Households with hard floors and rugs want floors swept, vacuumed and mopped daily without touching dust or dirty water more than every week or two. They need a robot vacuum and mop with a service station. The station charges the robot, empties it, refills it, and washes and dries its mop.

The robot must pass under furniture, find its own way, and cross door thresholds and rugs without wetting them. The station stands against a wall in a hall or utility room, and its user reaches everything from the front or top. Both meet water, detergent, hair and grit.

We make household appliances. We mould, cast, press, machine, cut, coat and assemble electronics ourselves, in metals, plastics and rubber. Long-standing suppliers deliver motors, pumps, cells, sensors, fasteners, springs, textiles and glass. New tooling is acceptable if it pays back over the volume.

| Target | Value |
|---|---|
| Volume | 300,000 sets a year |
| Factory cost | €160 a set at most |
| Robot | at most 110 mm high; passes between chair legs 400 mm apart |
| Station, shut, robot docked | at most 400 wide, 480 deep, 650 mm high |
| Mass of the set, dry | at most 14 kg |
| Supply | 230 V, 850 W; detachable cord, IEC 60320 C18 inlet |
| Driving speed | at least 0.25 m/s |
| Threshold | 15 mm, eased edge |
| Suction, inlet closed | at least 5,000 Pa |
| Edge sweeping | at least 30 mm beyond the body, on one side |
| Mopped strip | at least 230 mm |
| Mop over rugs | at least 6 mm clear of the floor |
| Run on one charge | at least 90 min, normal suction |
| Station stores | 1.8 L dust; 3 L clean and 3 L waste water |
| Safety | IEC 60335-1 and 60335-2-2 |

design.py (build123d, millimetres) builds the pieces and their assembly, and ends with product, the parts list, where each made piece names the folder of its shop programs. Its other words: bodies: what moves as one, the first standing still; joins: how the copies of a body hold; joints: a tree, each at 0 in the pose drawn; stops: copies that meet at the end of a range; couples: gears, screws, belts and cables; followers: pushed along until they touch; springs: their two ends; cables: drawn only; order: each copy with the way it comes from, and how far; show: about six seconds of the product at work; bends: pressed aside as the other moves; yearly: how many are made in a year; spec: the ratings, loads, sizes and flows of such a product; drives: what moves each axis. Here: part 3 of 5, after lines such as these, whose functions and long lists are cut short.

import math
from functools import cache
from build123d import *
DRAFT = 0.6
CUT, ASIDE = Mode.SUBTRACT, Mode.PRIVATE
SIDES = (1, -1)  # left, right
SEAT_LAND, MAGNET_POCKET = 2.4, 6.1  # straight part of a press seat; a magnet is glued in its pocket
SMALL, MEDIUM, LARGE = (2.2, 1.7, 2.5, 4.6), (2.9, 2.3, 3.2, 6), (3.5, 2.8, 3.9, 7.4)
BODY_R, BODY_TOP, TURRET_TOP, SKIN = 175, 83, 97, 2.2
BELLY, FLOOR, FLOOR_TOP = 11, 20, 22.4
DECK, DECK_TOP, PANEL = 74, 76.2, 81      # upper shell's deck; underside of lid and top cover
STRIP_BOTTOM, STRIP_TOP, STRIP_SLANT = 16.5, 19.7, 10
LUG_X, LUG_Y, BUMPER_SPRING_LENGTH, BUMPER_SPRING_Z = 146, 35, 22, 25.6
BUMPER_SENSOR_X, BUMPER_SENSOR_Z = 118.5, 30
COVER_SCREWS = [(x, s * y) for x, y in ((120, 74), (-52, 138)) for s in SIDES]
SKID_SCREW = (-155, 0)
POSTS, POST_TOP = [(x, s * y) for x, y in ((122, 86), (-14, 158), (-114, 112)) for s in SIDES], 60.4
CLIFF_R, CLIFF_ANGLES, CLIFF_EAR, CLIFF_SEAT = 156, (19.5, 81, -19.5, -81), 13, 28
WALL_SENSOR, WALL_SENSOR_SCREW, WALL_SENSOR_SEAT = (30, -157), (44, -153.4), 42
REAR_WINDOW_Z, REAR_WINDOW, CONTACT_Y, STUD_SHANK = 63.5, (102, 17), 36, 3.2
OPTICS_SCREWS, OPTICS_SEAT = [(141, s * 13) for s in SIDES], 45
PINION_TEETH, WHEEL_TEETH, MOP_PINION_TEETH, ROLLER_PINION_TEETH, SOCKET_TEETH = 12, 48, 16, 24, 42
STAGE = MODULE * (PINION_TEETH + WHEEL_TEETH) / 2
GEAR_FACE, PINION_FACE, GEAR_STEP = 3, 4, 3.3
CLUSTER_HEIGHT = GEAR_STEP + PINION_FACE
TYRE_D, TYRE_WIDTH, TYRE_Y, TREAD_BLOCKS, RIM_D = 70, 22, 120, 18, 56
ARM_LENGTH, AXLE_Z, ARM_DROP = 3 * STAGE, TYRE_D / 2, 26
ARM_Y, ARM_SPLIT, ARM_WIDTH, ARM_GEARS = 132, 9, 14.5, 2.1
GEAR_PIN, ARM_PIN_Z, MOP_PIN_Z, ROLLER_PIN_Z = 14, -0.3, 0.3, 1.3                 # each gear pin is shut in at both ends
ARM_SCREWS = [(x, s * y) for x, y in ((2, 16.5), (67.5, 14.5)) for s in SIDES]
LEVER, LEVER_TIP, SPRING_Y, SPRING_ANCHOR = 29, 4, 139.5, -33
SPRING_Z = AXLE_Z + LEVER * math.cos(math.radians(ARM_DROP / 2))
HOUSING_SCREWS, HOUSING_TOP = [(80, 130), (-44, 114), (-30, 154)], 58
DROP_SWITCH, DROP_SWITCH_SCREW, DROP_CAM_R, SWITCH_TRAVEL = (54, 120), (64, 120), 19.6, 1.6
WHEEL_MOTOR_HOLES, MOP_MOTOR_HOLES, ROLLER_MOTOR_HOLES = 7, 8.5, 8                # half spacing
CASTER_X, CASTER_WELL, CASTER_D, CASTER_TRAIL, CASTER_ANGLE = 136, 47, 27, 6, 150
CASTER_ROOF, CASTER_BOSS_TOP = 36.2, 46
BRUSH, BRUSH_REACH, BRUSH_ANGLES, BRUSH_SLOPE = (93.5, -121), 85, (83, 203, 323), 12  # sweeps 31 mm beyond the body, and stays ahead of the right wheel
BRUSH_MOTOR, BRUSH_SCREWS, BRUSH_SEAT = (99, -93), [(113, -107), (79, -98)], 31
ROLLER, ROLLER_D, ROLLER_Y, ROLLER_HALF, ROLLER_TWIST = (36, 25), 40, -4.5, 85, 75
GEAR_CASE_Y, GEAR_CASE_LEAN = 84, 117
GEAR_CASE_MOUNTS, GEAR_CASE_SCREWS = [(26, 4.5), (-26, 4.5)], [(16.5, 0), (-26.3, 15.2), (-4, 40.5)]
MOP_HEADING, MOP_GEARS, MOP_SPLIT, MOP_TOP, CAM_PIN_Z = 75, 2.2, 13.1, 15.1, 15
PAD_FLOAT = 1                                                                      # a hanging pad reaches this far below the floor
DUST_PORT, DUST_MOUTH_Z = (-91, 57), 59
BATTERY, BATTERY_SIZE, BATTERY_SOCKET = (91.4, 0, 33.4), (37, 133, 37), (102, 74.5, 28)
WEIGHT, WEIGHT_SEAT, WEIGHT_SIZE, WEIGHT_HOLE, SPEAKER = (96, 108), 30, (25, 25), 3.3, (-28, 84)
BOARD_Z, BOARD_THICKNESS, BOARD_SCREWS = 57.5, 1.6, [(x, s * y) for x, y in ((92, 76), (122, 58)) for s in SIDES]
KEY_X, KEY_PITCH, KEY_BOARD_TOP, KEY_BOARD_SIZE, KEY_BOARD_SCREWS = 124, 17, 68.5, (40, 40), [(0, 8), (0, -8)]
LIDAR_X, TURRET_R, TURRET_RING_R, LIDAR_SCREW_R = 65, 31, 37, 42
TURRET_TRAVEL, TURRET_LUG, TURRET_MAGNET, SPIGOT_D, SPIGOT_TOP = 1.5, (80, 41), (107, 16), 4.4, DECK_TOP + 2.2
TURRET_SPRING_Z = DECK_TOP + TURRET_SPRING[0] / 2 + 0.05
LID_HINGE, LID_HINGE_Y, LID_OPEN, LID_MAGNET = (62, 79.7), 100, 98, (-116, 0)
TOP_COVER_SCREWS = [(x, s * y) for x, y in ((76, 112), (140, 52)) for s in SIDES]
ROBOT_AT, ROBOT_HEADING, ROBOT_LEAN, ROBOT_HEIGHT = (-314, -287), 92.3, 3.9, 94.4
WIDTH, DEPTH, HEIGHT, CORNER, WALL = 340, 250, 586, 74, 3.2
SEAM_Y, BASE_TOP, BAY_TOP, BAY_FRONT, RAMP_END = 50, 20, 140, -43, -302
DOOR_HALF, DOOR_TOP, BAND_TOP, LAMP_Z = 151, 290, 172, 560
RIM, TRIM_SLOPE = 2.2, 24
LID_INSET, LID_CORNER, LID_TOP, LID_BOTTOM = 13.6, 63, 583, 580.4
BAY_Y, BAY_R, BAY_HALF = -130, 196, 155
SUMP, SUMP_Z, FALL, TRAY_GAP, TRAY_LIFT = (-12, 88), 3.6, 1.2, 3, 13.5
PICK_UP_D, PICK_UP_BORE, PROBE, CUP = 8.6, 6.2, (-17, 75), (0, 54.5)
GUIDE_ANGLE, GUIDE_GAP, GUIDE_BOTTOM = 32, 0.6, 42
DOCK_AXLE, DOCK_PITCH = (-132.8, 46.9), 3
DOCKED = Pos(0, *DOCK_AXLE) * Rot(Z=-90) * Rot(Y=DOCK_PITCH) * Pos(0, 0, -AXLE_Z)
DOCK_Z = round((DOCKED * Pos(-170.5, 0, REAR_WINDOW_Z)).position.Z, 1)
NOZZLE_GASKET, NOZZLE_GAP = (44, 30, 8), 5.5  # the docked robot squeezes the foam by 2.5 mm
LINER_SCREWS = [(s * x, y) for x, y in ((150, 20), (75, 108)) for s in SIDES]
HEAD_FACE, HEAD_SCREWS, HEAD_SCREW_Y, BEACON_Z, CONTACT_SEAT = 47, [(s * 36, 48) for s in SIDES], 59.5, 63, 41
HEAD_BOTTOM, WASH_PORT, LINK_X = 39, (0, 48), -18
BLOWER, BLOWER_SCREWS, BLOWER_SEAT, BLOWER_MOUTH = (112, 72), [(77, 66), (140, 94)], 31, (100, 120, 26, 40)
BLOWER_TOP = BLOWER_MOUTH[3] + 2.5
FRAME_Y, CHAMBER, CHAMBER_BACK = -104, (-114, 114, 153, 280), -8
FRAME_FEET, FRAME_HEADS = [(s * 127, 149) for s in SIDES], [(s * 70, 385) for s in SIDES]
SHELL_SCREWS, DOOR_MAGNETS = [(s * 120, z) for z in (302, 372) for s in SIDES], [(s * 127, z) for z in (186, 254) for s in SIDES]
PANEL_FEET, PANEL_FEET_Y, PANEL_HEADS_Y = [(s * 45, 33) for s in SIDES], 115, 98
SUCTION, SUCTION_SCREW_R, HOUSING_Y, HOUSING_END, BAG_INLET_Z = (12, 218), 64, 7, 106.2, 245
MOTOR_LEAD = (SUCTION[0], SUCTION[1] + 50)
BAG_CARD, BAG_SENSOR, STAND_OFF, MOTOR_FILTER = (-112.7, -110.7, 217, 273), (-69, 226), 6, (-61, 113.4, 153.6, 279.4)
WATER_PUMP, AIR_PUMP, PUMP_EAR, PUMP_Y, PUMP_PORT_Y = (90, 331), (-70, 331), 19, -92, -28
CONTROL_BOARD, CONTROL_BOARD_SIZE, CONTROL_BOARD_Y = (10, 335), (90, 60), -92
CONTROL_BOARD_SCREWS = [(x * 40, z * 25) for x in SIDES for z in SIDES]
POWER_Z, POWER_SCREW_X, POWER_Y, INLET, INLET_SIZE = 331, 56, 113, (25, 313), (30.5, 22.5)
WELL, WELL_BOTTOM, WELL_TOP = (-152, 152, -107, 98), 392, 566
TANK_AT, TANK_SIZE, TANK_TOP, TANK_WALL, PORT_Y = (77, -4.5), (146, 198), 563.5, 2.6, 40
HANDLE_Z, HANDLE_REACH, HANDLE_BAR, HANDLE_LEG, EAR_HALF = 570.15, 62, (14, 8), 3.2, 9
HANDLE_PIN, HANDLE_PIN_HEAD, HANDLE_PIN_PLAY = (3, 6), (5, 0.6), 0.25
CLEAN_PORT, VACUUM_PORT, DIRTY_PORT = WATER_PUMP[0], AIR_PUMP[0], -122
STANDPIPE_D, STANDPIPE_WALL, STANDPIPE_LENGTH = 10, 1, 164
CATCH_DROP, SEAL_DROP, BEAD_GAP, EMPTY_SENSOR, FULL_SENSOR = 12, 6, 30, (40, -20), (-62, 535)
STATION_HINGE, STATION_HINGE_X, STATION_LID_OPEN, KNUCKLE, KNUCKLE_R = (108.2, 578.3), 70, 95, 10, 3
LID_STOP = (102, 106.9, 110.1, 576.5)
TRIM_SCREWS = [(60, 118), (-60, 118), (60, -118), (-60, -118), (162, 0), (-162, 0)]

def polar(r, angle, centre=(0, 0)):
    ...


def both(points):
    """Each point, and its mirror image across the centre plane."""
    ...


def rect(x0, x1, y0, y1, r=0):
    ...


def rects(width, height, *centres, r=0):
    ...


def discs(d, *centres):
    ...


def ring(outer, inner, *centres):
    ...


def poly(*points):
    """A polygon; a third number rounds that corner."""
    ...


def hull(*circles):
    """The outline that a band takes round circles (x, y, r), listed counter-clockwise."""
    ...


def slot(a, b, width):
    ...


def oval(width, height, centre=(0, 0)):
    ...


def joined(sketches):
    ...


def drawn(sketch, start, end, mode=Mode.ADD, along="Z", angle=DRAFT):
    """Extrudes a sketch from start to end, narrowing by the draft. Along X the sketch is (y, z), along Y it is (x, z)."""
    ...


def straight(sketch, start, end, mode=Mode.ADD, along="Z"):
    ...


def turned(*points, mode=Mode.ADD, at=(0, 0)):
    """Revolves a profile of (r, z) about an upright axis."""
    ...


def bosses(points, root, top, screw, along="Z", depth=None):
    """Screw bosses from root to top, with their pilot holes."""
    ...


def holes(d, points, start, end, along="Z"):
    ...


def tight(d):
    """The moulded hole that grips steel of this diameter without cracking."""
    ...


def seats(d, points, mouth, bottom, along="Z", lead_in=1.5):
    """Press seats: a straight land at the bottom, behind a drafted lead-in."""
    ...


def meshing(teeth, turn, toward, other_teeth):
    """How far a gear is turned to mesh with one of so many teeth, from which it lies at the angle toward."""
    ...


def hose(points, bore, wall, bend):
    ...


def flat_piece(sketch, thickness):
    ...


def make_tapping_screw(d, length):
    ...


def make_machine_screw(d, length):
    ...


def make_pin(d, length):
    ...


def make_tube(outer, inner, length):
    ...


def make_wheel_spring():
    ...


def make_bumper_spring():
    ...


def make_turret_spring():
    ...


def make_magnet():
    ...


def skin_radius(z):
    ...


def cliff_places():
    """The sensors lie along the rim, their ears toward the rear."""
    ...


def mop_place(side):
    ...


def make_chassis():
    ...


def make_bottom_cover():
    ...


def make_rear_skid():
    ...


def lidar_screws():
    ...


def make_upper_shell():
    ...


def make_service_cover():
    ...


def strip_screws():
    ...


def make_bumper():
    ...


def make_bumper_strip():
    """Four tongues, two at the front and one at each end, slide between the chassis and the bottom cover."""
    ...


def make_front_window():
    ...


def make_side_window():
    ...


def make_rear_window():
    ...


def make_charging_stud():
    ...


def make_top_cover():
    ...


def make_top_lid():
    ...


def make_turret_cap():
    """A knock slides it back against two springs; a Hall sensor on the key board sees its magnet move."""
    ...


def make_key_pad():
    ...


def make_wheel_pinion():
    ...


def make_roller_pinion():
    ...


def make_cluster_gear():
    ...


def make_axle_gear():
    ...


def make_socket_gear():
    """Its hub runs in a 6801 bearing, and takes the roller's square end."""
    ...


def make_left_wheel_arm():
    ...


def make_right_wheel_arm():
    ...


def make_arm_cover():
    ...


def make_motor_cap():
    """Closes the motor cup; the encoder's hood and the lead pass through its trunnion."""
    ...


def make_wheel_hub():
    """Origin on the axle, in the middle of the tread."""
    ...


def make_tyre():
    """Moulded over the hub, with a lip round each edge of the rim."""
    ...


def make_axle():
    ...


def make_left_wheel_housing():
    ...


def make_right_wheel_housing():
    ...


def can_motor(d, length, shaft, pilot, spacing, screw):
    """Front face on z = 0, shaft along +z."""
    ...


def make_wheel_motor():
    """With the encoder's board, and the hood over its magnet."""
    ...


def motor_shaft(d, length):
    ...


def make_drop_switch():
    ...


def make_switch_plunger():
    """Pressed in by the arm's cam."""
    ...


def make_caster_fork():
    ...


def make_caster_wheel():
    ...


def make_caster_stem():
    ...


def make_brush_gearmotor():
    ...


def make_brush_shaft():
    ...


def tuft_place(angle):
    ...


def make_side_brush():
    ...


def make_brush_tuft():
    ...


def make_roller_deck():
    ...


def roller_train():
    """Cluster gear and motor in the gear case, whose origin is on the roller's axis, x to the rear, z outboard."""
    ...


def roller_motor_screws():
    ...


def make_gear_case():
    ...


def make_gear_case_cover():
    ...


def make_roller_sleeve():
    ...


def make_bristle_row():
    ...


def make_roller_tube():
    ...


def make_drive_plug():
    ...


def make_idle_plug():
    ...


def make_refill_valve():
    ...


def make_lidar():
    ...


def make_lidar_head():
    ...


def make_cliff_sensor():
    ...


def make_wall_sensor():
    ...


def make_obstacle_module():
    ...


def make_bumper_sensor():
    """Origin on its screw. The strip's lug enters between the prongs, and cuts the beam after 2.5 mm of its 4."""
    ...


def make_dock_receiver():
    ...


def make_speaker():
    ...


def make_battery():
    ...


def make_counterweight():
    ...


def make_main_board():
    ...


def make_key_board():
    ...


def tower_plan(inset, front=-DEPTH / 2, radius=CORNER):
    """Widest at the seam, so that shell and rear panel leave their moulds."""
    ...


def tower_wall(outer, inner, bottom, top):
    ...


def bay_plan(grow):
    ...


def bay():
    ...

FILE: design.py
def nozzle_face():
    """The nozzle's flange, square to the docked robot's side at its dust port; z points to the robot."""
    r = skin_radius(DUST_MOUTH_Z)
    angle = 180 - math.degrees(math.asin(DUST_PORT[0] / r))
    return DOCKED * Location(Plane((*polar(r + NOZZLE_GAP, angle), DUST_MOUTH_Z + 0.5), z_dir=(*polar(-1, angle), 0)))


def dust_axis():
    return round(nozzle_face().position.X, 1), round(nozzle_face().position.Z, 1)


def contact_places():
    return [(s * CONTACT_Y, DOCK_Z) for s in SIDES]


def liner_ways():
    """Dust, wash water, refill nozzle, contacts, beacon, link and drying air."""
    x0, x1, z0, z1 = BLOWER_MOUTH
    ways = discs(34.45, dust_axis()) + discs(9, WASH_PORT, (0, DOCK_Z), *contact_places()) + discs(7, (0, BEACON_Z), (LINK_X, DOCK_Z))
    return ways + rect(x0 + 0.5, x1 - 0.5, z0 + 0.5, z1 - 0.5, 1)


def liner_openings():
    return [drawn(liner_ways(), 73, 20, ASIDE, "Y"), drawn(discs(MEDIUM[1] + 0.2, *HEAD_SCREWS), 73, 60, ASIDE, "Y", 0.5)]


def lugs(points, root, start, end):
    """Lugs that stand on the level root, for screws along y that enter at start."""
    for x, z in points:
        way = math.copysign(1, z - root)
        drawn(rect(x - 3.2, x + 3.2, start, end), root - way * 0.4, z + way * 3.6)
    add(lug_pilots(points, start, end), mode=CUT)


def lug_pilots(points, start, end):
    way = math.copysign(1, end - start)
    return drawn(discs(LARGE[1] + 0.1, *points), start - way * 0.5, end + way * 0.5, ASIDE, "Y", 0.5)


def make_bay_liner():
    outline, flange = tower_plan(WALL + 0.4), BASE_TOP + WALL
    guide = lambda r: polar(r, GUIDE_ANGLE, (0, DOCK_AXLE[0]))
    nose, root = guide(BODY_R + GUIDE_GAP + 0.9), guide(BODY_R + 11)
    with BuildPart() as part:
        straight(outline & rect(-180, 180, BAY_FRONT, 130), BASE_TOP, BASE_TOP + WALL)
        drawn(bay_plan(WALL) & outline, BASE_TOP, BAY_TOP + WALL)
        drawn(discs(MEDIUM[3] + 0.2, *HEAD_SCREWS), 64, 72, along="Y")
        add(bay(), mode=CUT)
        guides = joined([slot((s * nose[0], nose[1]), (s * root[0], root[1]), 3.5) for s in SIDES])  # they centre the robot's round tail as it backs in
        add(drawn(guides, BAY_TOP + 1, GUIDE_BOTTOM, ASIDE, angle=0.5) & drawn(bay_plan(1), BASE_TOP, BAY_TOP + 1, ASIDE))
        for end in (flange + 10, SUMP_Z + 1.5):  # pick-up of the waste water
            drawn(discs(PICK_UP_D, SUMP), BASE_TOP + 1, end)
        drawn(discs(PICK_UP_BORE, SUMP), flange + 11, 0, CUT, angle=0.5)
        holes(tight(8), [PROBE], BASE_TOP - 1, flange + 1)
        lugs(FRAME_FEET, BAY_TOP + WALL, FRAME_Y + WALL, FRAME_Y + WALL + 11)
        lugs(PANEL_FEET, BASE_TOP + WALL, PANEL_FEET_Y, PANEL_FEET_Y - 11)
        for points, y, face in ((FRAME_FEET, FRAME_Y + WALL + 5.5, BAY_TOP), (PANEL_FEET, PANEL_FEET_Y - 5.5, BASE_TOP)):  # the lugs are cored from below
            drawn(rects(2.8, 7.4, *[(x, y) for x, _ in points]), face - 0.1, points[0][1] - 3.2, CUT)
        bosses(BLOWER_SCREWS, BASE_TOP + WALL, BLOWER_SEAT, MEDIUM)
        holes(LARGE[2], LINER_SCREWS, BASE_TOP - 1, BASE_TOP + 4)
        add(liner_openings(), mode=CUT)
    return part.part


def make_dock_head():
    nozzle = (0, DOCK_Z)
    with BuildPart() as part:
        drawn(rect(-48, 48, HEAD_BOTTOM, 97, 6), 67, HEAD_FACE, along="Y", angle=1)
        drawn(rect(-46, 46, HEAD_BOTTOM + 2, 95, 4), 67, HEAD_FACE + 2, CUT, "Y", 1)
        drawn(discs(10.6, *HEAD_SCREWS), HEAD_FACE + 1, 66, along="Y")
        add(bay(), mode=Mode.INTERSECT)
        drawn(discs(9.4, *contact_places()), HEAD_FACE + 1, HEAD_FACE + 9, along="Y")
        drawn(discs(9.4, *contact_places()), HEAD_FACE + 1, CONTACT_SEAT, along="Y")
        drawn(discs(4.8, nozzle), HEAD_FACE + 1, 76, along="Y", angle=0.5)
        drawn(discs(4.4, nozzle), HEAD_FACE + 1, HEAD_FACE - 4, along="Y", angle=1)
        drawn(discs(1.9, nozzle), HEAD_FACE + 10, HEAD_FACE - 7, CUT, "Y", -0.5)
        drawn(discs(1.9, nozzle), HEAD_FACE + 10, 77, CUT, "Y", -0.5)
        drawn(discs(7.2, *HEAD_SCREWS), HEAD_FACE - 1, HEAD_SCREW_Y, CUT, "Y")
        holes(MEDIUM[2], HEAD_SCREWS, HEAD_FACE, 70, "Y")
        seats(6, contact_places(), HEAD_FACE + 10, CONTACT_SEAT, "Y", DRAFT)
        straight(rects(16.2, 7.2, (0, BEACON_Z)) + rects(10.2, 7.2, (LINK_X, DOCK_Z)), HEAD_FACE - 1, HEAD_FACE + 3, CUT, "Y")
        holes(tight(5), [CUP], HEAD_BOTTOM - 1, HEAD_BOTTOM + 3)
    return part.part


def make_wash_elbow():
    bottom, z = HEAD_BOTTOM - 2, WASH_PORT[1]
    with BuildPart() as part:
        turned((0, bottom), (2.5, bottom), (2.5, bottom + 4.3), (3.5, bottom + 4.3), (3.5, z + 3), (0, z + 3), at=CUP)
        straight(discs(4.4, WASH_PORT), CUP[1], 76, along="Y")
        holes(3, [CUP], bottom - 1, z + 1.5)
        holes(2.8, [WASH_PORT], CUP[1], 77, "Y")
    return part.part


def make_level_probe():
    """z = 0 on the liner's flange. Water that rises to its two pins stops the wash, 7 mm under the tray's rim."""
    with BuildPart() as part:
        turned((0, -WALL), (4, -WALL), (4, 0), (5.5, 0), (5.5, 2), (3, 2), (3, 7), (0, 7))
        straight(discs(1.5, (-2.3, 0), (2.3, 0)), -WALL, -WALL - 7)
    return part.part


def before_nozzle(level):
    return nozzle_face() * straight(rects(160, 160, (0, 0)), level, 80, ASIDE)


def make_dust_nozzle():
    """A soft tube, whose slanted flange carries a foam ring."""
    with BuildPart() as part:
        drawn(discs(34.1, dust_axis()), 2, 68, along="Y", angle=0.5)
        add(drawn(discs(46.6, dust_axis()), 2, 50, ASIDE, "Y") & before_nozzle(-2.4))
        drawn(discs(29.3, dust_axis()), 2, 69, CUT, "Y", 0.5)
        add(before_nozzle(0), mode=CUT)
    return part.part


def make_nozzle_gasket():
    outer, inner, thickness = NOZZLE_GASKET
    return flat_piece(ring(outer, inner), thickness)


def make_spring_contact():
    """The docked robot pushes its plunger in by 2 mm; the flange takes the push."""
    with BuildPart() as part:
        turned((0, -7), (2, -7, 1), (2, -1), (4, -1), (4, 0), (3, 0), (3, 13.5), (2.5, 14), (1, 14), (1, 18), (0, 18))
    return part.part


def make_refill_cup():
    """Lies on the robot's rear window round its valve, 3 mm off centre or less."""
    with BuildPart() as part:
        turned((2.05, 0), (3.4, 0), (3.4, 4), (6, 8.2), (5.6, 8.5), (2.05, 4.6))
    return part.part


def infrared_module(width, centre):
    with BuildPart() as part:
        straight(rects(width, 7, centre), HEAD_FACE, HEAD_FACE + 2.03, along="Y")
        straight(rects(width + 3, 11, centre), HEAD_FACE + 2.03, HEAD_FACE + 7, along="Y")
    return part.part


def make_beacon():
    return infrared_module(16, (0, BEACON_Z))


def make_dock_link():
    """Faces the robot's transceiver, and takes its commands."""
    return infrared_module(10, (LINK_X, DOCK_Z))


def make_drying_blower():
    x0, x1, z0, z1 = BLOWER_MOUTH
    with BuildPart() as part:
        straight(discs(60, BLOWER), BASE_TOP + WALL + 0.1, BLOWER_TOP)
        straight(rect(*BLOWER_MOUTH), 28, BLOWER[1], along="Y")
        straight(joined([slot(BLOWER, p, 6.6) for p in BLOWER_SCREWS]), BLOWER_SEAT, BLOWER_SEAT + 2)
        straight(ring(40, 20, BLOWER), BLOWER_TOP, z0 + 2, CUT)
        straight(rect(x0 + 1.2, x1 - 1.2, z0 + 1.2, z1 - 1.2), 27, BLOWER[1] - 14, CUT, "Y")
        holes(MEDIUM[2], BLOWER_SCREWS, BLOWER_SEAT - 5, BLOWER_SEAT + 5)
        holes(2 * (BAY_R + WALL) + 0.2, [(0, BAY_Y)], BASE_TOP, BAY_TOP)
    return part.part


# ---------------------------------------------------------------- station: tower
def door_outline(bottom, gap=0):
    half = DOOR_HALF + gap
    return poly((-half, bottom), (half, bottom), (half, DOOR_TOP + gap, 8), (-half, DOOR_TOP + gap, 8))

def make_tower_shell():
    with BuildPart() as part:
        add(tower_wall(0, WALL, BASE_TOP + 0.2, HEIGHT))
        drawn(tower_plan(RIM), HEIGHT, WELL_TOP, CUT, angle=TRIM_SLOPE)
        straight(rect(-180, 180, SEAM_Y, 130), 0, HEIGHT + 1, CUT)
        straight(rect(-180, 180, 0, BAY_TOP), -130, BAY_FRONT, CUT, "Y")
        straight(door_outline(100, 0.5), -130, -60, CUT, "Y")
        add(drawn(discs(LARGE[3] + 0.4, *SHELL_SCREWS), -124, FRAME_Y, ASIDE, "Y") & straight(tower_plan(1), 0, HEIGHT, ASIDE))
        drawn(discs(LARGE[1] + 0.1, *SHELL_SCREWS), FRAME_Y, FRAME_Y - 12.5, CUT, "Y", 0.5)
        straight(rects(9.2, 1.8, (0, LAMP_Z)), -130, -120, CUT, "Y")
    return part.part


def power_screws():
    return [(s * POWER_SCREW_X, POWER_Z) for s in SIDES]


def make_rear_panel():
    back = DEPTH / 2
    vents = [(SUCTION[0] + x, SUCTION[1] + z) for x in range(-42, 43, 6) for z in (-17, 17)] + [(x, 90) for x in range(30, 85, 6)]
    with BuildPart() as part:
        add(tower_wall(0, WALL, BASE_TOP + 0.2, HEIGHT) & straight(rect(-180, 180, SEAM_Y + 0.2, 130), 0, HEIGHT + 1, ASIDE))
        drawn(tower_plan(RIM), HEIGHT, WELL_TOP, CUT, angle=TRIM_SLOPE)
        for s in SIDES:  # tongues behind the shell's edges
            x = WIDTH / 2 - WALL
            straight(poly(*[(s * (x - dx), SEAM_Y + dy) for dx, dy in ((-1, 0.2), (0.1, 0.2), (0.25, -6), (1.45, -6), (1.75, 22), (1, 22), (-1, 8))]), 28, 560)
        for points, y in ((PANEL_FEET, PANEL_FEET_Y), (FRAME_HEADS, PANEL_HEADS_Y)):
            drawn(discs(10.8, *points) if y == PANEL_FEET_Y else discs(12.4, *points), back - 1, y, along="Y")
            drawn(discs(7.6 if y == PANEL_FEET_Y else 8.4, *points), back + 1, y + WALL, CUT, "Y")
            holes(LARGE[2], points, y - 1, y + 4, "Y")
        bosses(power_screws(), back - WALL, POWER_Y, MEDIUM, "Y")
        holes(7.4, [pump_port(AIR_PUMP, 0, -6)[::2]], back - 4, back + 1, "Y")
        straight(rects(2.6, 28, *vents) + rects(INLET_SIZE[0] + 1, INLET_SIZE[1] + 1, INLET, r=3), back - 4, back + 1, CUT, "Y")
    return part.part


def make_bag_door():
    x0, x1, z0, z1 = CHAMBER
    with BuildPart() as part:
        add(tower_wall(0, WALL, BAY_TOP, HEIGHT) & straight(door_outline(BAND_TOP + 0.3), -130, -60, ASIDE, "Y"))
        add(tower_wall(WALL + 0.05, WALL + 2, BAY_TOP + 4, BAND_TOP + 4) & straight(rect(-146, 146, -130, -60), 0, HEIGHT, ASIDE))
        add(tower_wall(WALL - 0.5, WALL + 1, BAND_TOP + 0.3, BAND_TOP + 4) & straight(rect(-146, 146, -130, -60), 0, HEIGHT, ASIDE))
        frame = drawn(rect(x0 - 5, x1 + 5, z0 - 5, z1 + 5, 9) - rect(x0 - 3.2, x1 + 3.2, z0 - 3.2, z1 + 3.2, 7.2), -124, FRAME_Y - 2, ASIDE, "Y")
        posts = drawn(discs(9.4, *DOOR_MAGNETS), -124, FRAME_Y - 0.05, ASIDE, "Y")
        behind = straight(tower_plan(WALL + 0.5), BAY_TOP, BAND_TOP + 1, ASIDE) + straight(tower_plan(1.2), BAND_TOP + 1, HEIGHT, ASIDE)
        add([frame & behind, posts & behind])
        holes(MAGNET_POCKET, DOOR_MAGNETS, FRAME_Y, FRAME_Y - 3.05, "Y")
        drawn(discs(5, *DOOR_MAGNETS), FRAME_Y - 3, FRAME_Y - 8, CUT, "Y")
    return part.part


def make_door_band():
    with BuildPart() as part:
        add(tower_wall(0, WALL, BASE_TOP, DOOR_TOP) & drawn(rect(-DOOR_HALF, DOOR_HALF, BAY_TOP - 0.2, BAND_TOP + 0.2), -92, -130, ASIDE, "Y"))
        holes(2.5, [(0, BAY_TOP + 5)], -130, -120, "Y")
    return part.part


def make_door_gasket():
    x0, x1, z0, z1 = CHAMBER
    return flat_piece(rect(x0 - 7.5, x1 + 7.5, z0 - 7.5, z1 + 7.5, 11) - rect(x0 - 1, x1 + 1, z0 - 1, z1 + 1, 5), 3)


def suction_screws():
    return [polar(SUCTION_SCREW_R, a, SUCTION) for a in (45, 135, 225, 315)]


def pump_screws():
    return [(x, z + s * PUMP_EAR) for x, z in (WATER_PUMP, AIR_PUMP) for s in SIDES]


def control_board_screws():
    return [(CONTROL_BOARD[0] + x, CONTROL_BOARD[1] + z) for x, z in CONTROL_BOARD_SCREWS]


def make_inner_frame():
    """Front plate, bag chamber, and seats for the suction motor, the pumps and the control board."""
    x0, x1, z0, z1 = CHAMBER
    plate, back, inlet = FRAME_Y + WALL, CHAMBER_BACK + WALL, (DUST_PORT[0], BAG_INLET_Z)
    with BuildPart() as part:
        straight(rect(-133, 133, BAY_TOP + WALL + 0.1, WELL_BOTTOM - 1, 4), FRAME_Y, plate, along="Y")
        drawn(rect(x0 - WALL, x1 + WALL, z0 - WALL, z1 + WALL, 4 + WALL), FRAME_Y, back, along="Y")
        drawn(rect(*CHAMBER, 4), FRAME_Y, CHAMBER_BACK, CUT, "Y")
        drawn(rects(1.6, 100, (-46, 332), (64, 332)), plate - 0.4, plate + 12, along="Y")
        drawn(ring(118, 112.4, SUCTION), back - 0.4, HOUSING_Y, along="Y")
        straight(ring(91, 87.7, SUCTION), back - 0.4, back + 3, along="Y")
        bosses(suction_screws(), back, HOUSING_Y, LARGE, "Y")
        straight(rects(4, 48, *[(SUCTION[0] + x, SUCTION[1]) for x in range(-21, 22, 7)]) & discs(58, SUCTION), CHAMBER_BACK - 1, back + 1, CUT, "Y")
        drawn(discs(33.3, inlet), back - 0.4, back + 18, along="Y")
        drawn(discs(33.3, inlet), CHAMBER_BACK + 0.4, CHAMBER_BACK - 14, along="Y")
        drawn(discs(33, inlet), CHAMBER_BACK - 14, CHAMBER_BACK - 18, along="Y", angle=15)  # lead-in for the bag's collar
        drawn(rect(x0 - 1, BAG_CARD[1] + 1, BAG_CARD[2] - 3, BAG_CARD[2] - 0.1), CHAMBER_BACK + 0.4, CHAMBER_BACK - 60, along="Y")  # rail for its card
        stand_offs = [(SUCTION[0] + 3.5 + 14 * k, SUCTION[1] + z) for k in range(-5, 7) for z in (-40, 0, 40)]  # keep filter and bag off the grille
        drawn(rects(1.8, 28, *stand_offs), CHAMBER_BACK + 0.4, CHAMBER_BACK - STAND_OFF, along="Y")
        drawn(rect(MOTOR_FILTER[0] - 1.4, MOTOR_FILTER[0] + 0.4, z0 - 1, z1 + 1), CHAMBER_BACK + 0.4, CHAMBER_BACK - STAND_OFF - 5, along="Y")  # closes the filter's seat
        holes(5, [BAG_SENSOR], CHAMBER_BACK - 1, back + 1, "Y")
        drawn(discs(28, inlet), CHAMBER_BACK, back + 19, CUT, "Y", -DRAFT)
        drawn(discs(28, inlet), CHAMBER_BACK, CHAMBER_BACK - 19, CUT, "Y", -DRAFT)
        bosses(pump_screws() + control_board_screws(), plate, PUMP_Y, MEDIUM, "Y")
        drawn(discs(9.4, *DOOR_MAGNETS), plate - 0.4, plate + 1.6, along="Y")
        holes(MAGNET_POCKET, DOOR_MAGNETS, FRAME_Y - 1, FRAME_Y + 3, "Y")
        holes(LARGE[2], FRAME_FEET + FRAME_HEADS + SHELL_SCREWS, FRAME_Y - 1, plate + 0.1, "Y")
        holes(6, [(0, 380)], FRAME_Y - 1, plate + 0.1, "Y")  # lead of the status lamp
    return part.part


def make_motor_housing():
    with BuildPart() as part:
        drawn(discs(118, SUCTION), HOUSING_Y, HOUSING_END + WALL, along="Y", angle=0.8)
        straight(joined([slot(SUCTION, p, 9) for p in suction_screws()]), HOUSING_Y, HOUSING_Y + WALL, along="Y")
        drawn(discs(112.4, SUCTION), HOUSING_Y, HOUSING_END, CUT, "Y", 0.8)
        straight(ring(91, 87.7, SUCTION), HOUSING_END + 0.4, HOUSING_END - 3, along="Y")
        straight(rects(5, 52, *[(SUCTION[0] + x, SUCTION[1]) for x in range(-24, 25, 8)]) & discs(60, SUCTION), HOUSING_END - 1, HOUSING_END + 4, CUT, "Y")
        holes(7.5, [MOTOR_LEAD], HOUSING_END - 1, HOUSING_END + 4, "Y")
        holes(LARGE[2], suction_screws(), HOUSING_Y - 1, HOUSING_Y + 4, "Y")
    return part.part


def make_suction_motor():
    """Inlet at z = 0; the air leaves through the motor's frame at the far end."""
    with BuildPart() as part:
        turned((17, -4.5), (30.5, -4.5), (31.2, -3.8), (31.2, 0), (44, 0, 3), (44, 4), (54, 4, 2), (54, 38), (44, 42), (44, 100, 3), (31.2, 100), (31.2, 103.8), (30.5, 104.5), (27, 104.5), (27, 39), (51, 35), (51, 5.5), (17, 5.5))
        straight(discs(38), 45, 98)
        straight(rects(70, 8, (0, 0)), 88, 96)
        holes(8.06, [(0, 0)], 44, 90)
    return part.part


def make_suction_impeller():
    with BuildPart() as part:
        straight(discs(94), 18, 19.5)
        straight(discs(8), 18, 89.95)
        straight(joined([slot(polar(19, a), polar(45, a + 45), 1.2) for a in range(0, 360, 40)]), 6, 18)
    return part.part


def make_motor_ring():
    """Closed-cell foam, squeezed from 8 mm to 5.5."""
    return flat_piece(ring(88.4, 61), 8)


def make_muffler():
    """Open-cell foam."""
    return flat_piece(ring(88, 20), 12)


def make_motor_filter():
    """Open-cell foam, cut a little larger than its seat."""
    return flat_piece(rect(*MOTOR_FILTER, 3), 5)


def make_dust_bag():
    """Pushed in by the tab of its card, which rail and side wall lead until the collar is on the spigot."""
    (_, x1, z0, z1), (card_x, x0, card_bottom, card_top) = CHAMBER, BAG_CARD
    inlet, front, back = (DUST_PORT[0], BAG_INLET_Z), FRAME_Y + 7, CHAMBER_BACK - 12
    with BuildPart() as part:
        straight(rect(x0 + 1.5, x1 - 2, z0 + 2, z1 - 2, 14), front, back, along="Y")
        straight(rect(x0 + 2.1, x1 - 2.6, z0 + 2.6, z1 - 2.6, 13.4), front + 0.6, back - 0.6, CUT, "Y")
        straight(rect(*BAG_CARD), FRAME_Y + 1, back + 3, along="Y")
        straight(rect(card_x, BAG_SENSOR[0] + 5, card_bottom + 5, card_top - 5), back - 1, back + 3, along="Y")
        straight(rect(card_x, card_x + 24, card_bottom + 5, card_top - 5), FRAME_Y + 1, FRAME_Y + 3, along="Y")
        holes(32.2, [inlet], back - 2, back + 4, "Y")
    return part.part


def diaphragm_pump(ports, barb):
    """Flange on z = 0, ports at the far end."""
    with BuildPart() as part:
        straight(oval(28, 2 * PUMP_EAR + 8), 0, 2)
        straight(discs(27), 2, PUMP_PORT_Y - PUMP_Y - 9)
        straight(ring(barb[0], barb[0] - 2, ports[0]), PUMP_PORT_Y - PUMP_Y - 9, PUMP_PORT_Y - PUMP_Y)
        straight(ring(barb[1], barb[1] - 2, *ports[1:]), PUMP_PORT_Y - PUMP_Y - 9, PUMP_PORT_Y - PUMP_Y)
        holes(MEDIUM[2], both([(0, PUMP_EAR)]), -1, 3)
    return part.part


def make_power_unit():
    with BuildPart() as part:
        straight(rects(100, 70, (0, POWER_Z), r=4), POWER_Y - 26, POWER_Y + 4, along="Y")
        straight(slot(*power_screws(), 8), POWER_Y - 2, POWER_Y, along="Y")
        straight(rects(*INLET_SIZE, INLET, r=3), POWER_Y, DEPTH / 2, along="Y")  # IEC 60320 C18 inlet: 10 A, class II
        straight(Pos(*INLET) * poly((-12.2, -8.2), (12.2, -8.2), (12.2, 3.5), (7.5, 8.2), (-7.5, 8.2), (-12.2, 3.5)), DEPTH / 2 + 1, DEPTH / 2 - 17, CUT, "Y")
        straight(rects(2, 4, *[(INLET[0] + s * 7, INLET[1] - 2) for s in SIDES]), DEPTH / 2 - 18, DEPTH / 2 - 5, along="Y")
        holes(MEDIUM[2], power_screws(), POWER_Y - 3, POWER_Y + 1, "Y")
    return part.part


def make_status_lamp():
    with BuildPart() as part:
        straight(rects(9, 1.6, (0, LAMP_Z)), -DEPTH / 2, WALL + 0.03 - DEPTH / 2, along="Y")
        straight(rects(16, 5, (0, LAMP_Z)), WALL + 0.03 - DEPTH / 2, 7 - DEPTH / 2, along="Y")
    return part.part


def make_control_board():
    return flat_piece(rects(*CONTROL_BOARD_SIZE, (0, 0)) - discs(3.2, *CONTROL_BOARD_SCREWS), BOARD_THICKNESS)


# ---------------------------------------------------------------- station: tanks and lid
PORTS = [(x, PORT_Y) for x in (CLEAN_PORT, VACUUM_PORT, DIRTY_PORT)]
WELL_FLOOR = WELL_BOTTOM + WALL


def hinge_lugs(inner, root, bore, buttress=0):
    (y, z), r = STATION_HINGE, KNUCKLE_R
    stem = poly((y - r - 0.12 - buttress, root), (y + r + 0.12, root), (y + r, z), (y - r, z))
    for s in SIDES:
        lug = straight(stem + discs(2 * r, STATION_HINGE) - discs(bore, STATION_HINGE), s * inner, s * (inner + KNUCKLE), ASIDE, "X")
        add(lug & drawn(rect(s * inner, s * (inner + KNUCKLE), y - 20, y + 20), root, z + math.copysign(2 * r, z - root), ASIDE))


def over_knuckles(width, y0, y1):
    x = STATION_HINGE_X + 0.3 + KNUCKLE / 2
    return joined([rect(s * x - width / 2, s * x + width / 2, y0, y1) for s in SIDES])


def make_tank_well():
    well = lambda grow: rect(WELL[0] - grow, WELL[1] + grow, WELL[2] - grow, WELL[3] + grow, 57 + grow)
    with BuildPart() as part:
        straight(tower_plan(WALL + 0.3), WELL_TOP - WALL, WELL_TOP)
        drawn(well(WALL), WELL_TOP, WELL_BOTTOM)
        drawn(discs(26.4, *PORTS), WELL_BOTTOM + 0.4, WELL_FLOOR - 13)
        drawn(discs(6.6, *PORTS[:2]) + discs(PICK_UP_D, PORTS[2]), WELL_FLOOR - 12, WELL_FLOOR - 23)
        drawn(well(0), WELL_TOP, WELL_FLOOR, CUT)
        drawn(discs(22, *PORTS), WELL_FLOOR + 1, WELL_FLOOR - 11, CUT)
        drawn(discs(4, *PORTS[:2]) + discs(PICK_UP_BORE, PORTS[2]), WELL_FLOOR - 10, WELL_FLOOR - 24, CUT)
        lugs(FRAME_HEADS, WELL_BOTTOM, FRAME_Y + WALL, FRAME_Y + WALL + 11)
        lugs(FRAME_HEADS, WELL_BOTTOM, PANEL_HEADS_Y, PANEL_HEADS_Y - 11)
        hinge_lugs(STATION_HINGE_X + 0.3, WELL_TOP - 0.4, tight(3), buttress=6)
        drawn(over_knuckles(KNUCKLE - 5, 104.6, 108.8), WELL_TOP - WALL, STATION_HINGE[1] - 4, CUT, angle=3)
        half, y0, y1, top = LID_STOP  # the open lid's heel lands on this rail, so that the hinge pins bear no knock
        drawn(rect(-half, half, y0, y1) - rects(KNUCKLE + 1, 10, *[(s * (STATION_HINGE_X - KNUCKLE / 2), y0) for s in SIDES]), WELL_TOP - 0.4, top)
        drawn(rects(14, 2.2, (-80, -109.4), (80, -109.4)), WELL_TOP - 0.4, LID_BOTTOM - 0.03)  # rests of the lid
        holes(SMALL[2], TRIM_SCREWS, WELL_TOP - 4, WELL_TOP + 1)
    return part.part


def lid_plan(inset, radius):
    return rects(WIDTH - 1.6 - 2 * (LID_INSET + inset), DEPTH - 2 * (LID_INSET + inset), (0, 0), r=radius)


def make_rim_trim():
    top = HEIGHT - 0.5
    with BuildPart() as part:
        drawn(tower_plan(RIM + 0.4), top, WELL_TOP, angle=TRIM_SLOPE)
        drawn(discs(SMALL[3] + 0.3, *TRIM_SCREWS), top - 5, WELL_TOP)
        drawn(tower_plan(RIM + 2.3), top, WELL_TOP, CUT, angle=TRIM_SLOPE)
        straight(tower_plan(11.6) - lid_plan(-0.5, LID_CORNER + 0.5), WELL_TOP, WELL_TOP + 1.6)
        drawn(discs(SMALL[1] + 0.1, *TRIM_SCREWS), WELL_TOP, WELL_TOP + 8, CUT, angle=0.5)
    return part.part


def make_station_lid():
    with BuildPart() as part:
        straight(lid_plan(0, LID_CORNER), LID_BOTTOM, LID_TOP)
        fillet(part.faces().sort_by(Axis.Z)[-1].edges(), 1.5)
        drawn(tower_plan(LID_INSET + 12) - tower_plan(LID_INSET + 13.5) + rects(1.5, 197, (-50, 0), (50, 0)), LID_BOTTOM + 0.4, LID_BOTTOM - 5)
        hinge_lugs(STATION_HINGE_X - KNUCKLE, LID_BOTTOM + 0.4, 3.2)
        straight(over_knuckles(KNUCKLE + 0.5, STATION_HINGE[0] - KNUCKLE_R - 0.5, DEPTH / 2), LID_BOTTOM, STATION_HINGE[1] + KNUCKLE_R + 0.35, CUT)
    return part.part


def tank_plan(inset):
    return rects(TANK_SIZE[0] - 2 * inset, TANK_SIZE[1] - 2 * inset, (0, 0), r=53 - inset)


def station_tank(side, ports, vented):
    """Origin under the tank's centre. The spigots stand in the well's seals; two ears carry the handle."""
    spigots = [(x - side * TANK_AT[0], PORT_Y - TANK_AT[1]) for x in ports]
    with BuildPart() as part:
        drawn(tank_plan(0), TANK_TOP, WELL_FLOOR)
        drawn(rects(20, TANK_SIZE[1] + 2, (0, 0)), TANK_TOP, TANK_TOP - CATCH_DROP)  # ledges for the lid's catches
        drawn(tank_plan(TANK_WALL), TANK_TOP, WELL_FLOOR + TANK_WALL, CUT)
        for s in SIDES:
            ear = hull((0, HANDLE_Z, 4.8), (-EAR_HALF + 2, TANK_TOP - 2, 2), (EAR_HALF - 2, TANK_TOP - 2, 2)) - discs(3.2, (0, HANDLE_Z))
            wall = rect(s * (TANK_SIZE[0] / 2 - TANK_WALL), s * TANK_SIZE[0] / 2, -20, 20)
            add(straight(ear, 0, s * TANK_SIZE[0], ASIDE, "X") & drawn(wall, TANK_TOP, HANDLE_Z + 6, ASIDE))
        if vented:
            drawn(rects(8, 2, (-side * TANK_SIZE[0] / 2, 25)), TANK_TOP + 1, TANK_TOP - 8, CUT, angle=2)  # lets air in past the lid's seal
        drawn(discs(14, *spigots), WELL_FLOOR + 1, WELL_FLOOR - 10)
        seats(STANDPIPE_D + 0.1, spigots, WELL_FLOOR + 4, WELL_FLOOR - 8, lead_in=DRAFT)
        holes(7, spigots, WELL_FLOOR, WELL_FLOOR - 11)
    return part.part


def make_clean_tank():
    return station_tank(1, [CLEAN_PORT], vented=True)


def make_dirty_tank():
    return station_tank(-1, [VACUUM_PORT, DIRTY_PORT], vented=False)


def make_tank_lid():
    """z = 0 on the tank's rim. A finger gets under the handle in one of two wells; two catches keep the lid on."""
    wells = lambda grow: rects(30 + 2 * grow, 90 + 2 * grow, (-27, -25), (27, -25), r=12 + grow)
    with BuildPart() as part:
        straight(tank_plan(0), 0, TANK_WALL)
        drawn(tank_plan(TANK_WALL + 2) - tank_plan(TANK_WALL + 4), 0.4, -9)
        straight(tank_plan(TANK_WALL + 1.2) - tank_plan(TANK_WALL + 3) - rects(2 * BEAD_GAP, TANK_SIZE[1], (0, 0)), -SEAL_DROP - 0.1, -SEAL_DROP - 1.3)  # beads that keep the seal on
        for s in SIDES:
            edge = TANK_SIZE[1] / 2
            straight(rect(-15, 15, s * (edge - 2), s * (edge + 3)), 0, TANK_WALL)
            drawn(rect(-15, 15, s * (edge + 1.05), s * (edge + 3)), 0, -CATCH_DROP - 10)
            barb = [(s * (edge + out), -CATCH_DROP - down) for out, down in ((2, 0.1), (0.1, 0.1), (0.1, 0.9), (2, 5))]
            straight(poly(*barb), -8, 8, along="X")
            straight(rect(-8.5, 8.5, s * edge, s * (edge + 1.2)), TANK_WALL + 1, -CATCH_DROP - 0.1, CUT)
        straight(rects(2 * (TANK_WALL + HANDLE_PIN_HEAD[1] + 2 * HANDLE_PIN_PLAY), 2 * EAR_HALF, *[(s * TANK_SIZE[0] / 2, 0) for s in SIDES]), 0, TANK_WALL, CUT)  # round the ears, and past the pins' heads
        drawn(wells(TANK_WALL), 0.4, -20, angle=3)
        drawn(wells(0), TANK_WALL + 0.1, TANK_WALL - 20, CUT, angle=3)
    return part.part


HANDLE_HALF = TANK_SIZE[0] / 2 + 0.3


def make_tank_handle():
    """Origin between its pins. It lies on the lid, and swings up to carry the full tank."""
    (width, height), outer = HANDLE_BAR, HANDLE_HALF + HANDLE_LEG
    outside = lambda inset: rect(inset - outer, outer - inset, inset - HANDLE_REACH, 60, 20 - inset)
    inside = lambda grow: rect(-HANDLE_HALF - grow, HANDLE_HALF + grow, width - HANDLE_REACH - grow, 70, 14 + grow)
    plan = (outside(0) - inside(0)) & rect(-outer, outer, -HANDLE_REACH, height)
    with BuildPart() as part:
        for s in SIDES:
            drawn(plan, 0, s * (height / 2 + 0.5))
        straight(slot((0, 0), (-2 * HANDLE_REACH, 0), height), -outer - 1, outer + 1, Mode.INTERSECT, "X")
        drawn((outside(2.6) - inside(2.6)) & rect(-outer, outer, -HANDLE_REACH, width + 5 - HANDLE_REACH), -height / 2, height / 2 - 2.6, CUT)
        holes(tight(3), [(0, 0)], -outer - 1, outer + 1, "X")
    return part.part


def make_handle_pin():
    """Pressed into the handle from inside the ear, so that its head keeps the leg on. z = 0 under the head."""
    (d, length), (head, height) = HANDLE_PIN, HANDLE_PIN_HEAD
    with BuildPart() as part:
        turned((0, -height), (head / 2, -height, 0.4), (head / 2, 0), (d / 2, 0), (d / 2, length - d / 10), (0.4 * d, length), (0, length))
    return part.part


def make_tank_seal():
    """A band round the lid's skirt, with a lip that bends against the tank."""
    with BuildPart() as part:
        straight(tank_plan(TANK_WALL + 1.1) - tank_plan(TANK_WALL + 2.3), 0, 5)
        straight(tank_plan(TANK_WALL - 0.5) - tank_plan(TANK_WALL + 2), 0, 1)
    return part.part


def make_port_seal():
    return flat_piece(ring(22.4, 13), 8)


def make_standpipe():
    return make_tube(STANDPIPE_D, STANDPIPE_D - 2 * STANDPIPE_WALL, STANDPIPE_LENGTH)


def make_splash_filter():
    """Keeps spray out of the air pump. z = 0 on the standpipe's top."""
    with BuildPart() as part:
        turned((4.95, -6), (7, -6), (7, 6), (0, 6), (0, 4), (4, 4), (4, 0), (4.95, 0))
    return part.part


def make_tank_valve():
    """Holds the water back until the pump draws it."""
    with BuildPart() as part:
        turned((2.5, 0), (5.25, 0), (5.25, 12), (1.5, 14), (1.5, 12), (2.5, 10))
    return part.part


def pump_port(pump, dx, dz):
    return pump[0] + dx, PUMP_PORT_Y - 8, pump[1] + dz


def feed_hose(pump):
    x, y, z = pump_port(pump, 0, 7)
    return hose([(x, PORT_Y, WELL_FLOOR - 14), (x, PORT_Y, z), (x, y, z)], 6, 1.5, 20)


def make_wash_hose():
    (x, y, z), (port_x, port_z) = pump_port(WATER_PUMP, -7, -6), WASH_PORT
    return hose([(x, y, z), (x, 91, z), (x, 91, 150), (60, 91, port_z), (port_x, 91, port_z), (port_x, 69, port_z)], 4, 1.5, 15)


def make_dock_hose():
    (x, y, z), level = pump_port(WATER_PUMP, 7, -6), DOCK_Z
    return hose([(x, y, z), (x, 100, z), (x, 100, level), (0, 100, level), (0, 69, level)], 4, 1.5, 15)


def make_exhaust_hose():
    x, y, z = pump_port(AIR_PUMP, 0, -6)
    return hose([(x, y, z), (x, DEPTH / 2 - 0.5, z)], 4, 1.5, 10)


def make_waste_hose():
    (x, y), level = SUMP, 58
    return hose([(DIRTY_PORT, PORT_Y, WELL_FLOOR - 14), (DIRTY_PORT, PORT_Y, 300), (DIRTY_PORT, y, 150), (DIRTY_PORT, y, level), (x, y, level), (x, y, BASE_TOP + WALL + 1)], 8, 1.5, 25)


def make_dust_hose():
    x, z = dust_axis()
    return hose([(DUST_PORT[0], CHAMBER_BACK + 4, BAG_INLET_Z), (DUST_PORT[0], 100, BAG_INLET_Z), (x, 100, z), (x, 56, z)], 32, 2, 30)


# ---------------------------------------------------------------- places
ROBOT = Pos(*ROBOT_AT, ROBOT_HEIGHT) * Rot(Z=ROBOT_HEADING) * Rot(Y=-ROBOT_LEAN) * Rot(X=180)
STATION = Location()
OVER = Rot(X=180)


def aimed(origin, z_dir, x_dir=None, place=STATION):
    return place * Location(Plane(origin=origin, x_dir=x_dir, z_dir=z_dir))


def on(place, points, z, turn=Location()):
    return [place * Pos(x, y, z) * turn for x, y in points]


def along_y(points, y, facing):
    return [aimed((x, y, z), (0, facing, 0), (1, 0, 0)) for x, z in points]


def train(teeth, toward, first):
    """How far each gear of a train is turned, from the output on. first: the teeth of the pinion on the motor."""
    turns = [0, meshing(teeth[0], 0, toward, PINION_TEETH)]
    for k in range(1, len(teeth)):
        turns.append(meshing(teeth[k], turns[-1], toward, first if k == len(teeth) - 1 else PINION_TEETH))
    return [Rot(Z=turn) for turn in turns]


drop = math.radians(ARM_DROP)
ARMS = [aimed((ARM_LENGTH, s * ARM_Y, AXLE_Z), (0, s, 0), (-math.cos(drop), 0, -math.sin(drop)), ROBOT) for s in SIDES]
AXLES = [arm * Pos(ARM_LENGTH, 0) for arm in ARMS]
MOPS = [ROBOT * mop_place(s) for s in SIDES]
PADS = [mop * Pos(0, 0, -FLOOR_TOP - PAD_FLOAT) for mop in MOPS]
GEAR_CASE = aimed((ROLLER[0], GEAR_CASE_Y, ROLLER[1]), (0, 1, 0), (-1, 0, 0), ROBOT)
ROLLER_PLACE = aimed((ROLLER[0], ROLLER_Y, ROLLER[1]), (0, 1, 0), (0, 0, -1), ROBOT)
CASTER = ROBOT * Pos(CASTER_X, 0) * Rot(Z=CASTER_ANGLE - 180)
CASTER_AXLE = aimed((-CASTER_TRAIL, 0, CASTER_D / 2), (0, 1, 0), None, CASTER)
BRUSH_PLACE, LIDAR = ROBOT * Pos(*BRUSH), ROBOT * Pos(LIDAR_X, 0)
SUCTION_PLACE = along_y([SUCTION], HOUSING_END - 105.5, 1)[0]
TANKS = [Pos(s * TANK_AT[0], TANK_AT[1]) for s in SIDES]
FULL_SENSOR_PLACE = aimed((FULL_SENSOR[0], WELL[3] + WALL + 0.01 - (WELL_TOP - FULL_SENSOR[1]) * math.tan(math.radians(DRAFT)), FULL_SENSOR[1]), (0, *polar(1, -DRAFT)), (1, 0, 0))
WHEEL_TRAIN, MOP_TRAIN = train([WHEEL_TEETH] * 3, 180, PINION_TEETH), train([WHEEL_TEETH] * 3, 0, MOP_PINION_TEETH)
ROLLER_TRAIN = train([SOCKET_TEETH, WHEEL_TEETH], GEAR_CASE_LEAN, ROLLER_PINION_TEETH)

if __name__ == "__main__":
    small, medium, large = make_tapping_screw(2.2, 6.5), make_tapping_screw(2.9, 9.5), make_tapping_screw(3.5, 13)
    motor_screw, magnet, cluster, gear_pin = make_machine_screw(2.5, 5), make_magnet(), make_cluster_gear(), make_pin(2, GEAR_PIN)
    (roller_cluster, roller_motor), pin_places = roller_train(), [(STAGE, 0), (2 * STAGE, 0)]
    each = lambda places, piece: [place * piece for place in places]
    inside = lambda places, points, z, turn=Location(): [spot for place in places for spot in on(place, points, z, turn)]
    assembly = Compound(children=[
        ROBOT * make_chassis(),  # Chassis-1
        ROBOT * make_bottom_cover(),  # Bottom cover-1
        *each(on(ROBOT, COVER_SCREWS, FLOOR - 2, OVER), medium),  # Cover screw
        ROBOT * make_rear_skid(),  # Rear skid-1
        ROBOT * Pos(*SKID_SCREW, FLOOR - 1.4) * OVER * small,  # Skid screw-1
        ROBOT * make_upper_shell(),  # Upper shell-1
        *each(on(ROBOT, POSTS, POST_TOP - 2.4, OVER), medium),  # Post screw
        ROBOT * make_top_cover(),  # Top cover-1
        *each(on(ROBOT, TOP_COVER_SCREWS, DECK, OVER), small),  # Top cover screw
        ROBOT * make_top_lid(),  # Top lid-1
        *each([ROBOT * Pos(*LID_MAGNET, z) for z in (74.65, 77.78)], magnet),  # Lid magnet
        ROBOT * make_service_cover(),  # Service cover-1
        LIDAR * make_turret_cap(),  # Turret cap-1
        ROBOT * Pos(*TURRET_MAGNET, DECK_TOP + 1.03) * magnet,  # Turret magnet-1
        *each([aimed((*lug, TURRET_SPRING_Z), (-1, 0, 0), None, ROBOT) for lug in both([TURRET_LUG])], make_turret_spring()),  # Turret spring
        *each(on(ROBOT, lidar_screws(), SPIGOT_TOP), make_tube(7, 3.2, 0.5)),  # Turret washer
        ROBOT * make_key_pad(),  # Key pad-1
        ROBOT * Pos(KEY_X, 0, KEY_BOARD_TOP - BOARD_THICKNESS) * make_key_board(),  # Key board-1
        *each(on(ROBOT * Pos(KEY_X, 0), KEY_BOARD_SCREWS, KEY_BOARD_TOP - BOARD_THICKNESS, OVER), small),  # Key board screw
        LIDAR * make_lidar(),  # Lidar base-1
        LIDAR * make_lidar_head(),  # Lidar head-1
        *each(on(ROBOT, lidar_screws(), SPIGOT_TOP + 0.5), make_tapping_screw(2.2, 9.5)),  # Lidar screw
        ROBOT * make_rear_window(),  # Rear window-1
        *each([aimed((-169, s * CONTACT_Y, REAR_WINDOW_Z), (-1, 0, 0), None, ROBOT) for s in SIDES], make_charging_stud()),  # Charging stud
        aimed((-173, 0, REAR_WINDOW_Z), (1, 0, 0), None, ROBOT) * make_refill_valve(),  # Refill valve-1
        ROBOT * make_dock_receiver(),  # Dock receiver-1
        ROBOT * make_bumper(),  # Bumper-1
        ROBOT * make_bumper_strip(),  # Bumper strip-1
        *each(on(ROBOT, strip_screws(), STRIP_BOTTOM + 1.9, OVER), small),  # Strip screw
        ROBOT * make_front_window(),  # Front window-1
        ROBOT * make_side_window(),  # Side window-1
        *each([aimed((LUG_X, s * LUG_Y, BUMPER_SPRING_Z), (-1, 0, 0), None, ROBOT) for s in SIDES], make_bumper_spring()),  # Bumper spring
        *each(on(ROBOT, both([(BUMPER_SENSOR_X, LUG_Y)]), BUMPER_SENSOR_Z), make_bumper_sensor()),  # Bumper sensor
        *each(on(ROBOT, both([(BUMPER_SENSOR_X, LUG_Y)]), BUMPER_SENSOR_Z + 2), small),  # Bumper sensor screw
        *each([ROBOT * place for place in cliff_places()], make_cliff_sensor()),  # Cliff sensor
        *each(inside([ROBOT * place for place in cliff_places()], [(CLIFF_EAR, 0)], CLIFF_SEAT + 2), small),  # Cliff sensor screw
        ROBOT * make_wall_sensor(),  # Wall sensor-1
        ROBOT * Pos(*WALL_SENSOR_SCREW, WALL_SENSOR_SEAT + 2) * small,  # Wall sensor screw-1
        ROBOT * make_obstacle_module(),  # Obstacle module-1
        *each(on(ROBOT, OPTICS_SCREWS, OPTICS_SEAT + 2), small),  # Obstacle module screw
        ROBOT * Pos(*SPEAKER, FLOOR_TOP) * make_speaker(),  # Speaker-1
        ROBOT * Pos(*BATTERY) * make_battery(),  # Battery-1
        ROBOT * Pos(*WEIGHT, WEIGHT_SEAT) * make_counterweight(),  # Counterweight-1
        ROBOT * Pos(*WEIGHT, WEIGHT_SEAT + WEIGHT_SIZE[1]) * make_tapping_screw(2.9, 32),  # Counterweight screw-1
        ROBOT * Pos(0, 0, BOARD_Z) * make_main_board(),  # Main board-1
        *each(on(ROBOT, BOARD_SCREWS, BOARD_Z + BOARD_THICKNESS), medium),  # Main board screw

        ARMS[0] * make_left_wheel_arm(),  # Left wheel arm-1
        ARMS[1] * make_right_wheel_arm(),  # Right wheel arm-1
        *each(ARMS, make_arm_cover()),  # Arm cover
        *each(inside(ARMS, ARM_SCREWS, ARM_SPLIT + 1.8), small),  # Arm screw
        *each(ARMS, make_motor_cap()),  # Motor cap
        *each(ARMS, make_wheel_motor()),  # Wheel motor

        *each(ARMS, motor_shaft(2, 5.6)),  # Wheel motor shaft
        *each(inside(ARMS, both([(0, WHEEL_MOTOR_HOLES)]), 1.5), make_machine_screw(2, 4)),  # Wheel motor screw
        *each(inside(ARMS, [(0, 0)], ARM_GEARS - 0.1, WHEEL_TRAIN[3]), make_wheel_pinion()),  # Wheel pinion
        *each(inside(ARMS, [(STAGE, 0)], ARM_GEARS, WHEEL_TRAIN[2]) + inside(MOPS, [(2 * STAGE, 0)], MOP_GEARS, MOP_TRAIN[2]), cluster),  # Fast gear
        *each(inside(ARMS, [(2 * STAGE, 0)], ARM_GEARS + GEAR_STEP, WHEEL_TRAIN[1]) + inside(MOPS, [(STAGE, 0)], MOP_GEARS + GEAR_STEP, MOP_TRAIN[1]), cluster),  # Slow gear
        *each(inside(ARMS, pin_places, ARM_PIN_Z) + inside(MOPS, pin_places, MOP_PIN_Z) + on(GEAR_CASE, [roller_cluster], ROLLER_PIN_Z), gear_pin),  # Gear pin
        *each(inside(AXLES, [(0, 0)], ARM_GEARS + 2 * GEAR_STEP), make_axle_gear()),  # Axle gear
        *each(AXLES, make_axle()),  # Axle
        *each([axle * Pos(0, 0, z) for axle in AXLES for z in (-3.5, -11.5)], make_tube(6.9, 5, 5)),  # Axle bearing inner ring
        *each([axle * Pos(0, 0, z) for axle in AXLES for z in (-3.5, -11.5)], make_tube(11, 7.3, 5)),  # Axle bearing outer ring
        *each(inside(AXLES, [(0, 0)], TYRE_Y - ARM_Y), make_wheel_hub()),  # Wheel hub
        *each(inside(AXLES, [(0, 0)], TYRE_Y - ARM_Y), make_tyre()),  # Tyre
        ROBOT * make_left_wheel_housing(),  # Left wheel housing-1
        ROBOT * make_right_wheel_housing(),  # Right wheel housing-1
        *each(on(ROBOT, both(HOUSING_SCREWS), AXLE_Z + 2), medium),  # Wheel housing screw
        *each([aimed((SPRING_ANCHOR, s * SPRING_Y, SPRING_Z), (1, 0, 0), None, ROBOT) for s in SIDES], make_wheel_spring()),  # Wheel spring
        *each(on(ROBOT, both([DROP_SWITCH]), HOUSING_TOP), make_drop_switch()),  # Wheel drop switch
        *each(on(ROBOT, both([DROP_SWITCH]), HOUSING_TOP), make_switch_plunger()),  # Switch plunger
        *each(on(ROBOT, both([DROP_SWITCH_SCREW]), HOUSING_TOP + 7), small),  # Drop switch screw

        CASTER * make_caster_fork(),  # Caster fork-1
        CASTER * Pos(0, 0, CASTER_BOSS_TOP + 0.1) * make_caster_stem(),  # Caster stem-1
        CASTER_AXLE * make_caster_wheel(),  # Caster wheel-1
        CASTER_AXLE * Pos(0, 0, -14) * make_pin(3, 28),  # Caster pin-1

        BRUSH_PLACE * make_brush_gearmotor(),  # Side brush gearmotor-1
        BRUSH_PLACE * make_brush_shaft(),  # Side brush shaft-1
        *each(on(ROBOT, BRUSH_SCREWS, BRUSH_SEAT + 2), medium),  # Gearmotor screw
        BRUSH_PLACE * make_side_brush(),  # Side brush-1
        *each([BRUSH_PLACE * tuft_place(a) for a in BRUSH_ANGLES], make_brush_tuft()),  # Brush tuft
        BRUSH_PLACE * Pos(0, 0, 6) * OVER * small,  # Side brush screw-1

        ROBOT * make_roller_deck(),  # Roller deck-1
        GEAR_CASE * make_gear_case(),  # Roller gear case-1
        *each(on(GEAR_CASE, GEAR_CASE_MOUNTS, 2), medium),  # Gear case screw
        GEAR_CASE * make_gear_case_cover(),  # Roller gear cover-1
        *each(on(GEAR_CASE, GEAR_CASE_SCREWS, 15.6), small),  # Gear cover screw
        GEAR_CASE * Pos(*roller_motor) * Rot(Z=GEAR_CASE_LEAN) * can_motor(27.7, 38, 2.3, 10, ROLLER_MOTOR_HOLES, 2.5),  # Roller motor-1
        GEAR_CASE * Pos(*roller_motor) * motor_shaft(2.3, 13.6),  # Roller motor shaft-1
        *each(on(GEAR_CASE, roller_motor_screws(), 2), motor_screw),  # Roller motor screw
        GEAR_CASE * Pos(*roller_motor, 10.4) * ROLLER_TRAIN[2] * make_roller_pinion(),  # Roller pinion-1
        GEAR_CASE * Pos(*roller_cluster, 6.3 + CLUSTER_HEIGHT) * ROLLER_TRAIN[1] * OVER * cluster,  # Fast gear-5
        GEAR_CASE * Pos(0, 0, 6.3) * make_socket_gear(),  # Socket gear-1
        GEAR_CASE * Pos(0, 0, 1) * make_tube(14.9, 12, 5),  # Roller bearing inner ring-1
        GEAR_CASE * Pos(0, 0, 1) * make_tube(21, 15.3, 5),  # Roller bearing outer ring-1
        ROLLER_PLACE * make_roller_tube(),  # Roller tube-1
        ROLLER_PLACE * make_roller_sleeve(),  # Roller sleeve-1
        *each([ROLLER_PLACE * Rot(Z=a) for a in (60, 180, 300)], make_bristle_row()),  # Bristle row
        ROLLER_PLACE * Pos(0, 0, ROLLER_HALF - 0.5) * make_drive_plug(),  # Drive plug-1
        ROLLER_PLACE * OVER * Pos(0, 0, ROLLER_HALF - 0.5) * make_idle_plug(),  # Idle plug-1
        ROLLER_PLACE * OVER * Pos(0, 0, ROLLER_HALF - 6) * make_pin(3, 12),  # Roller pin-1
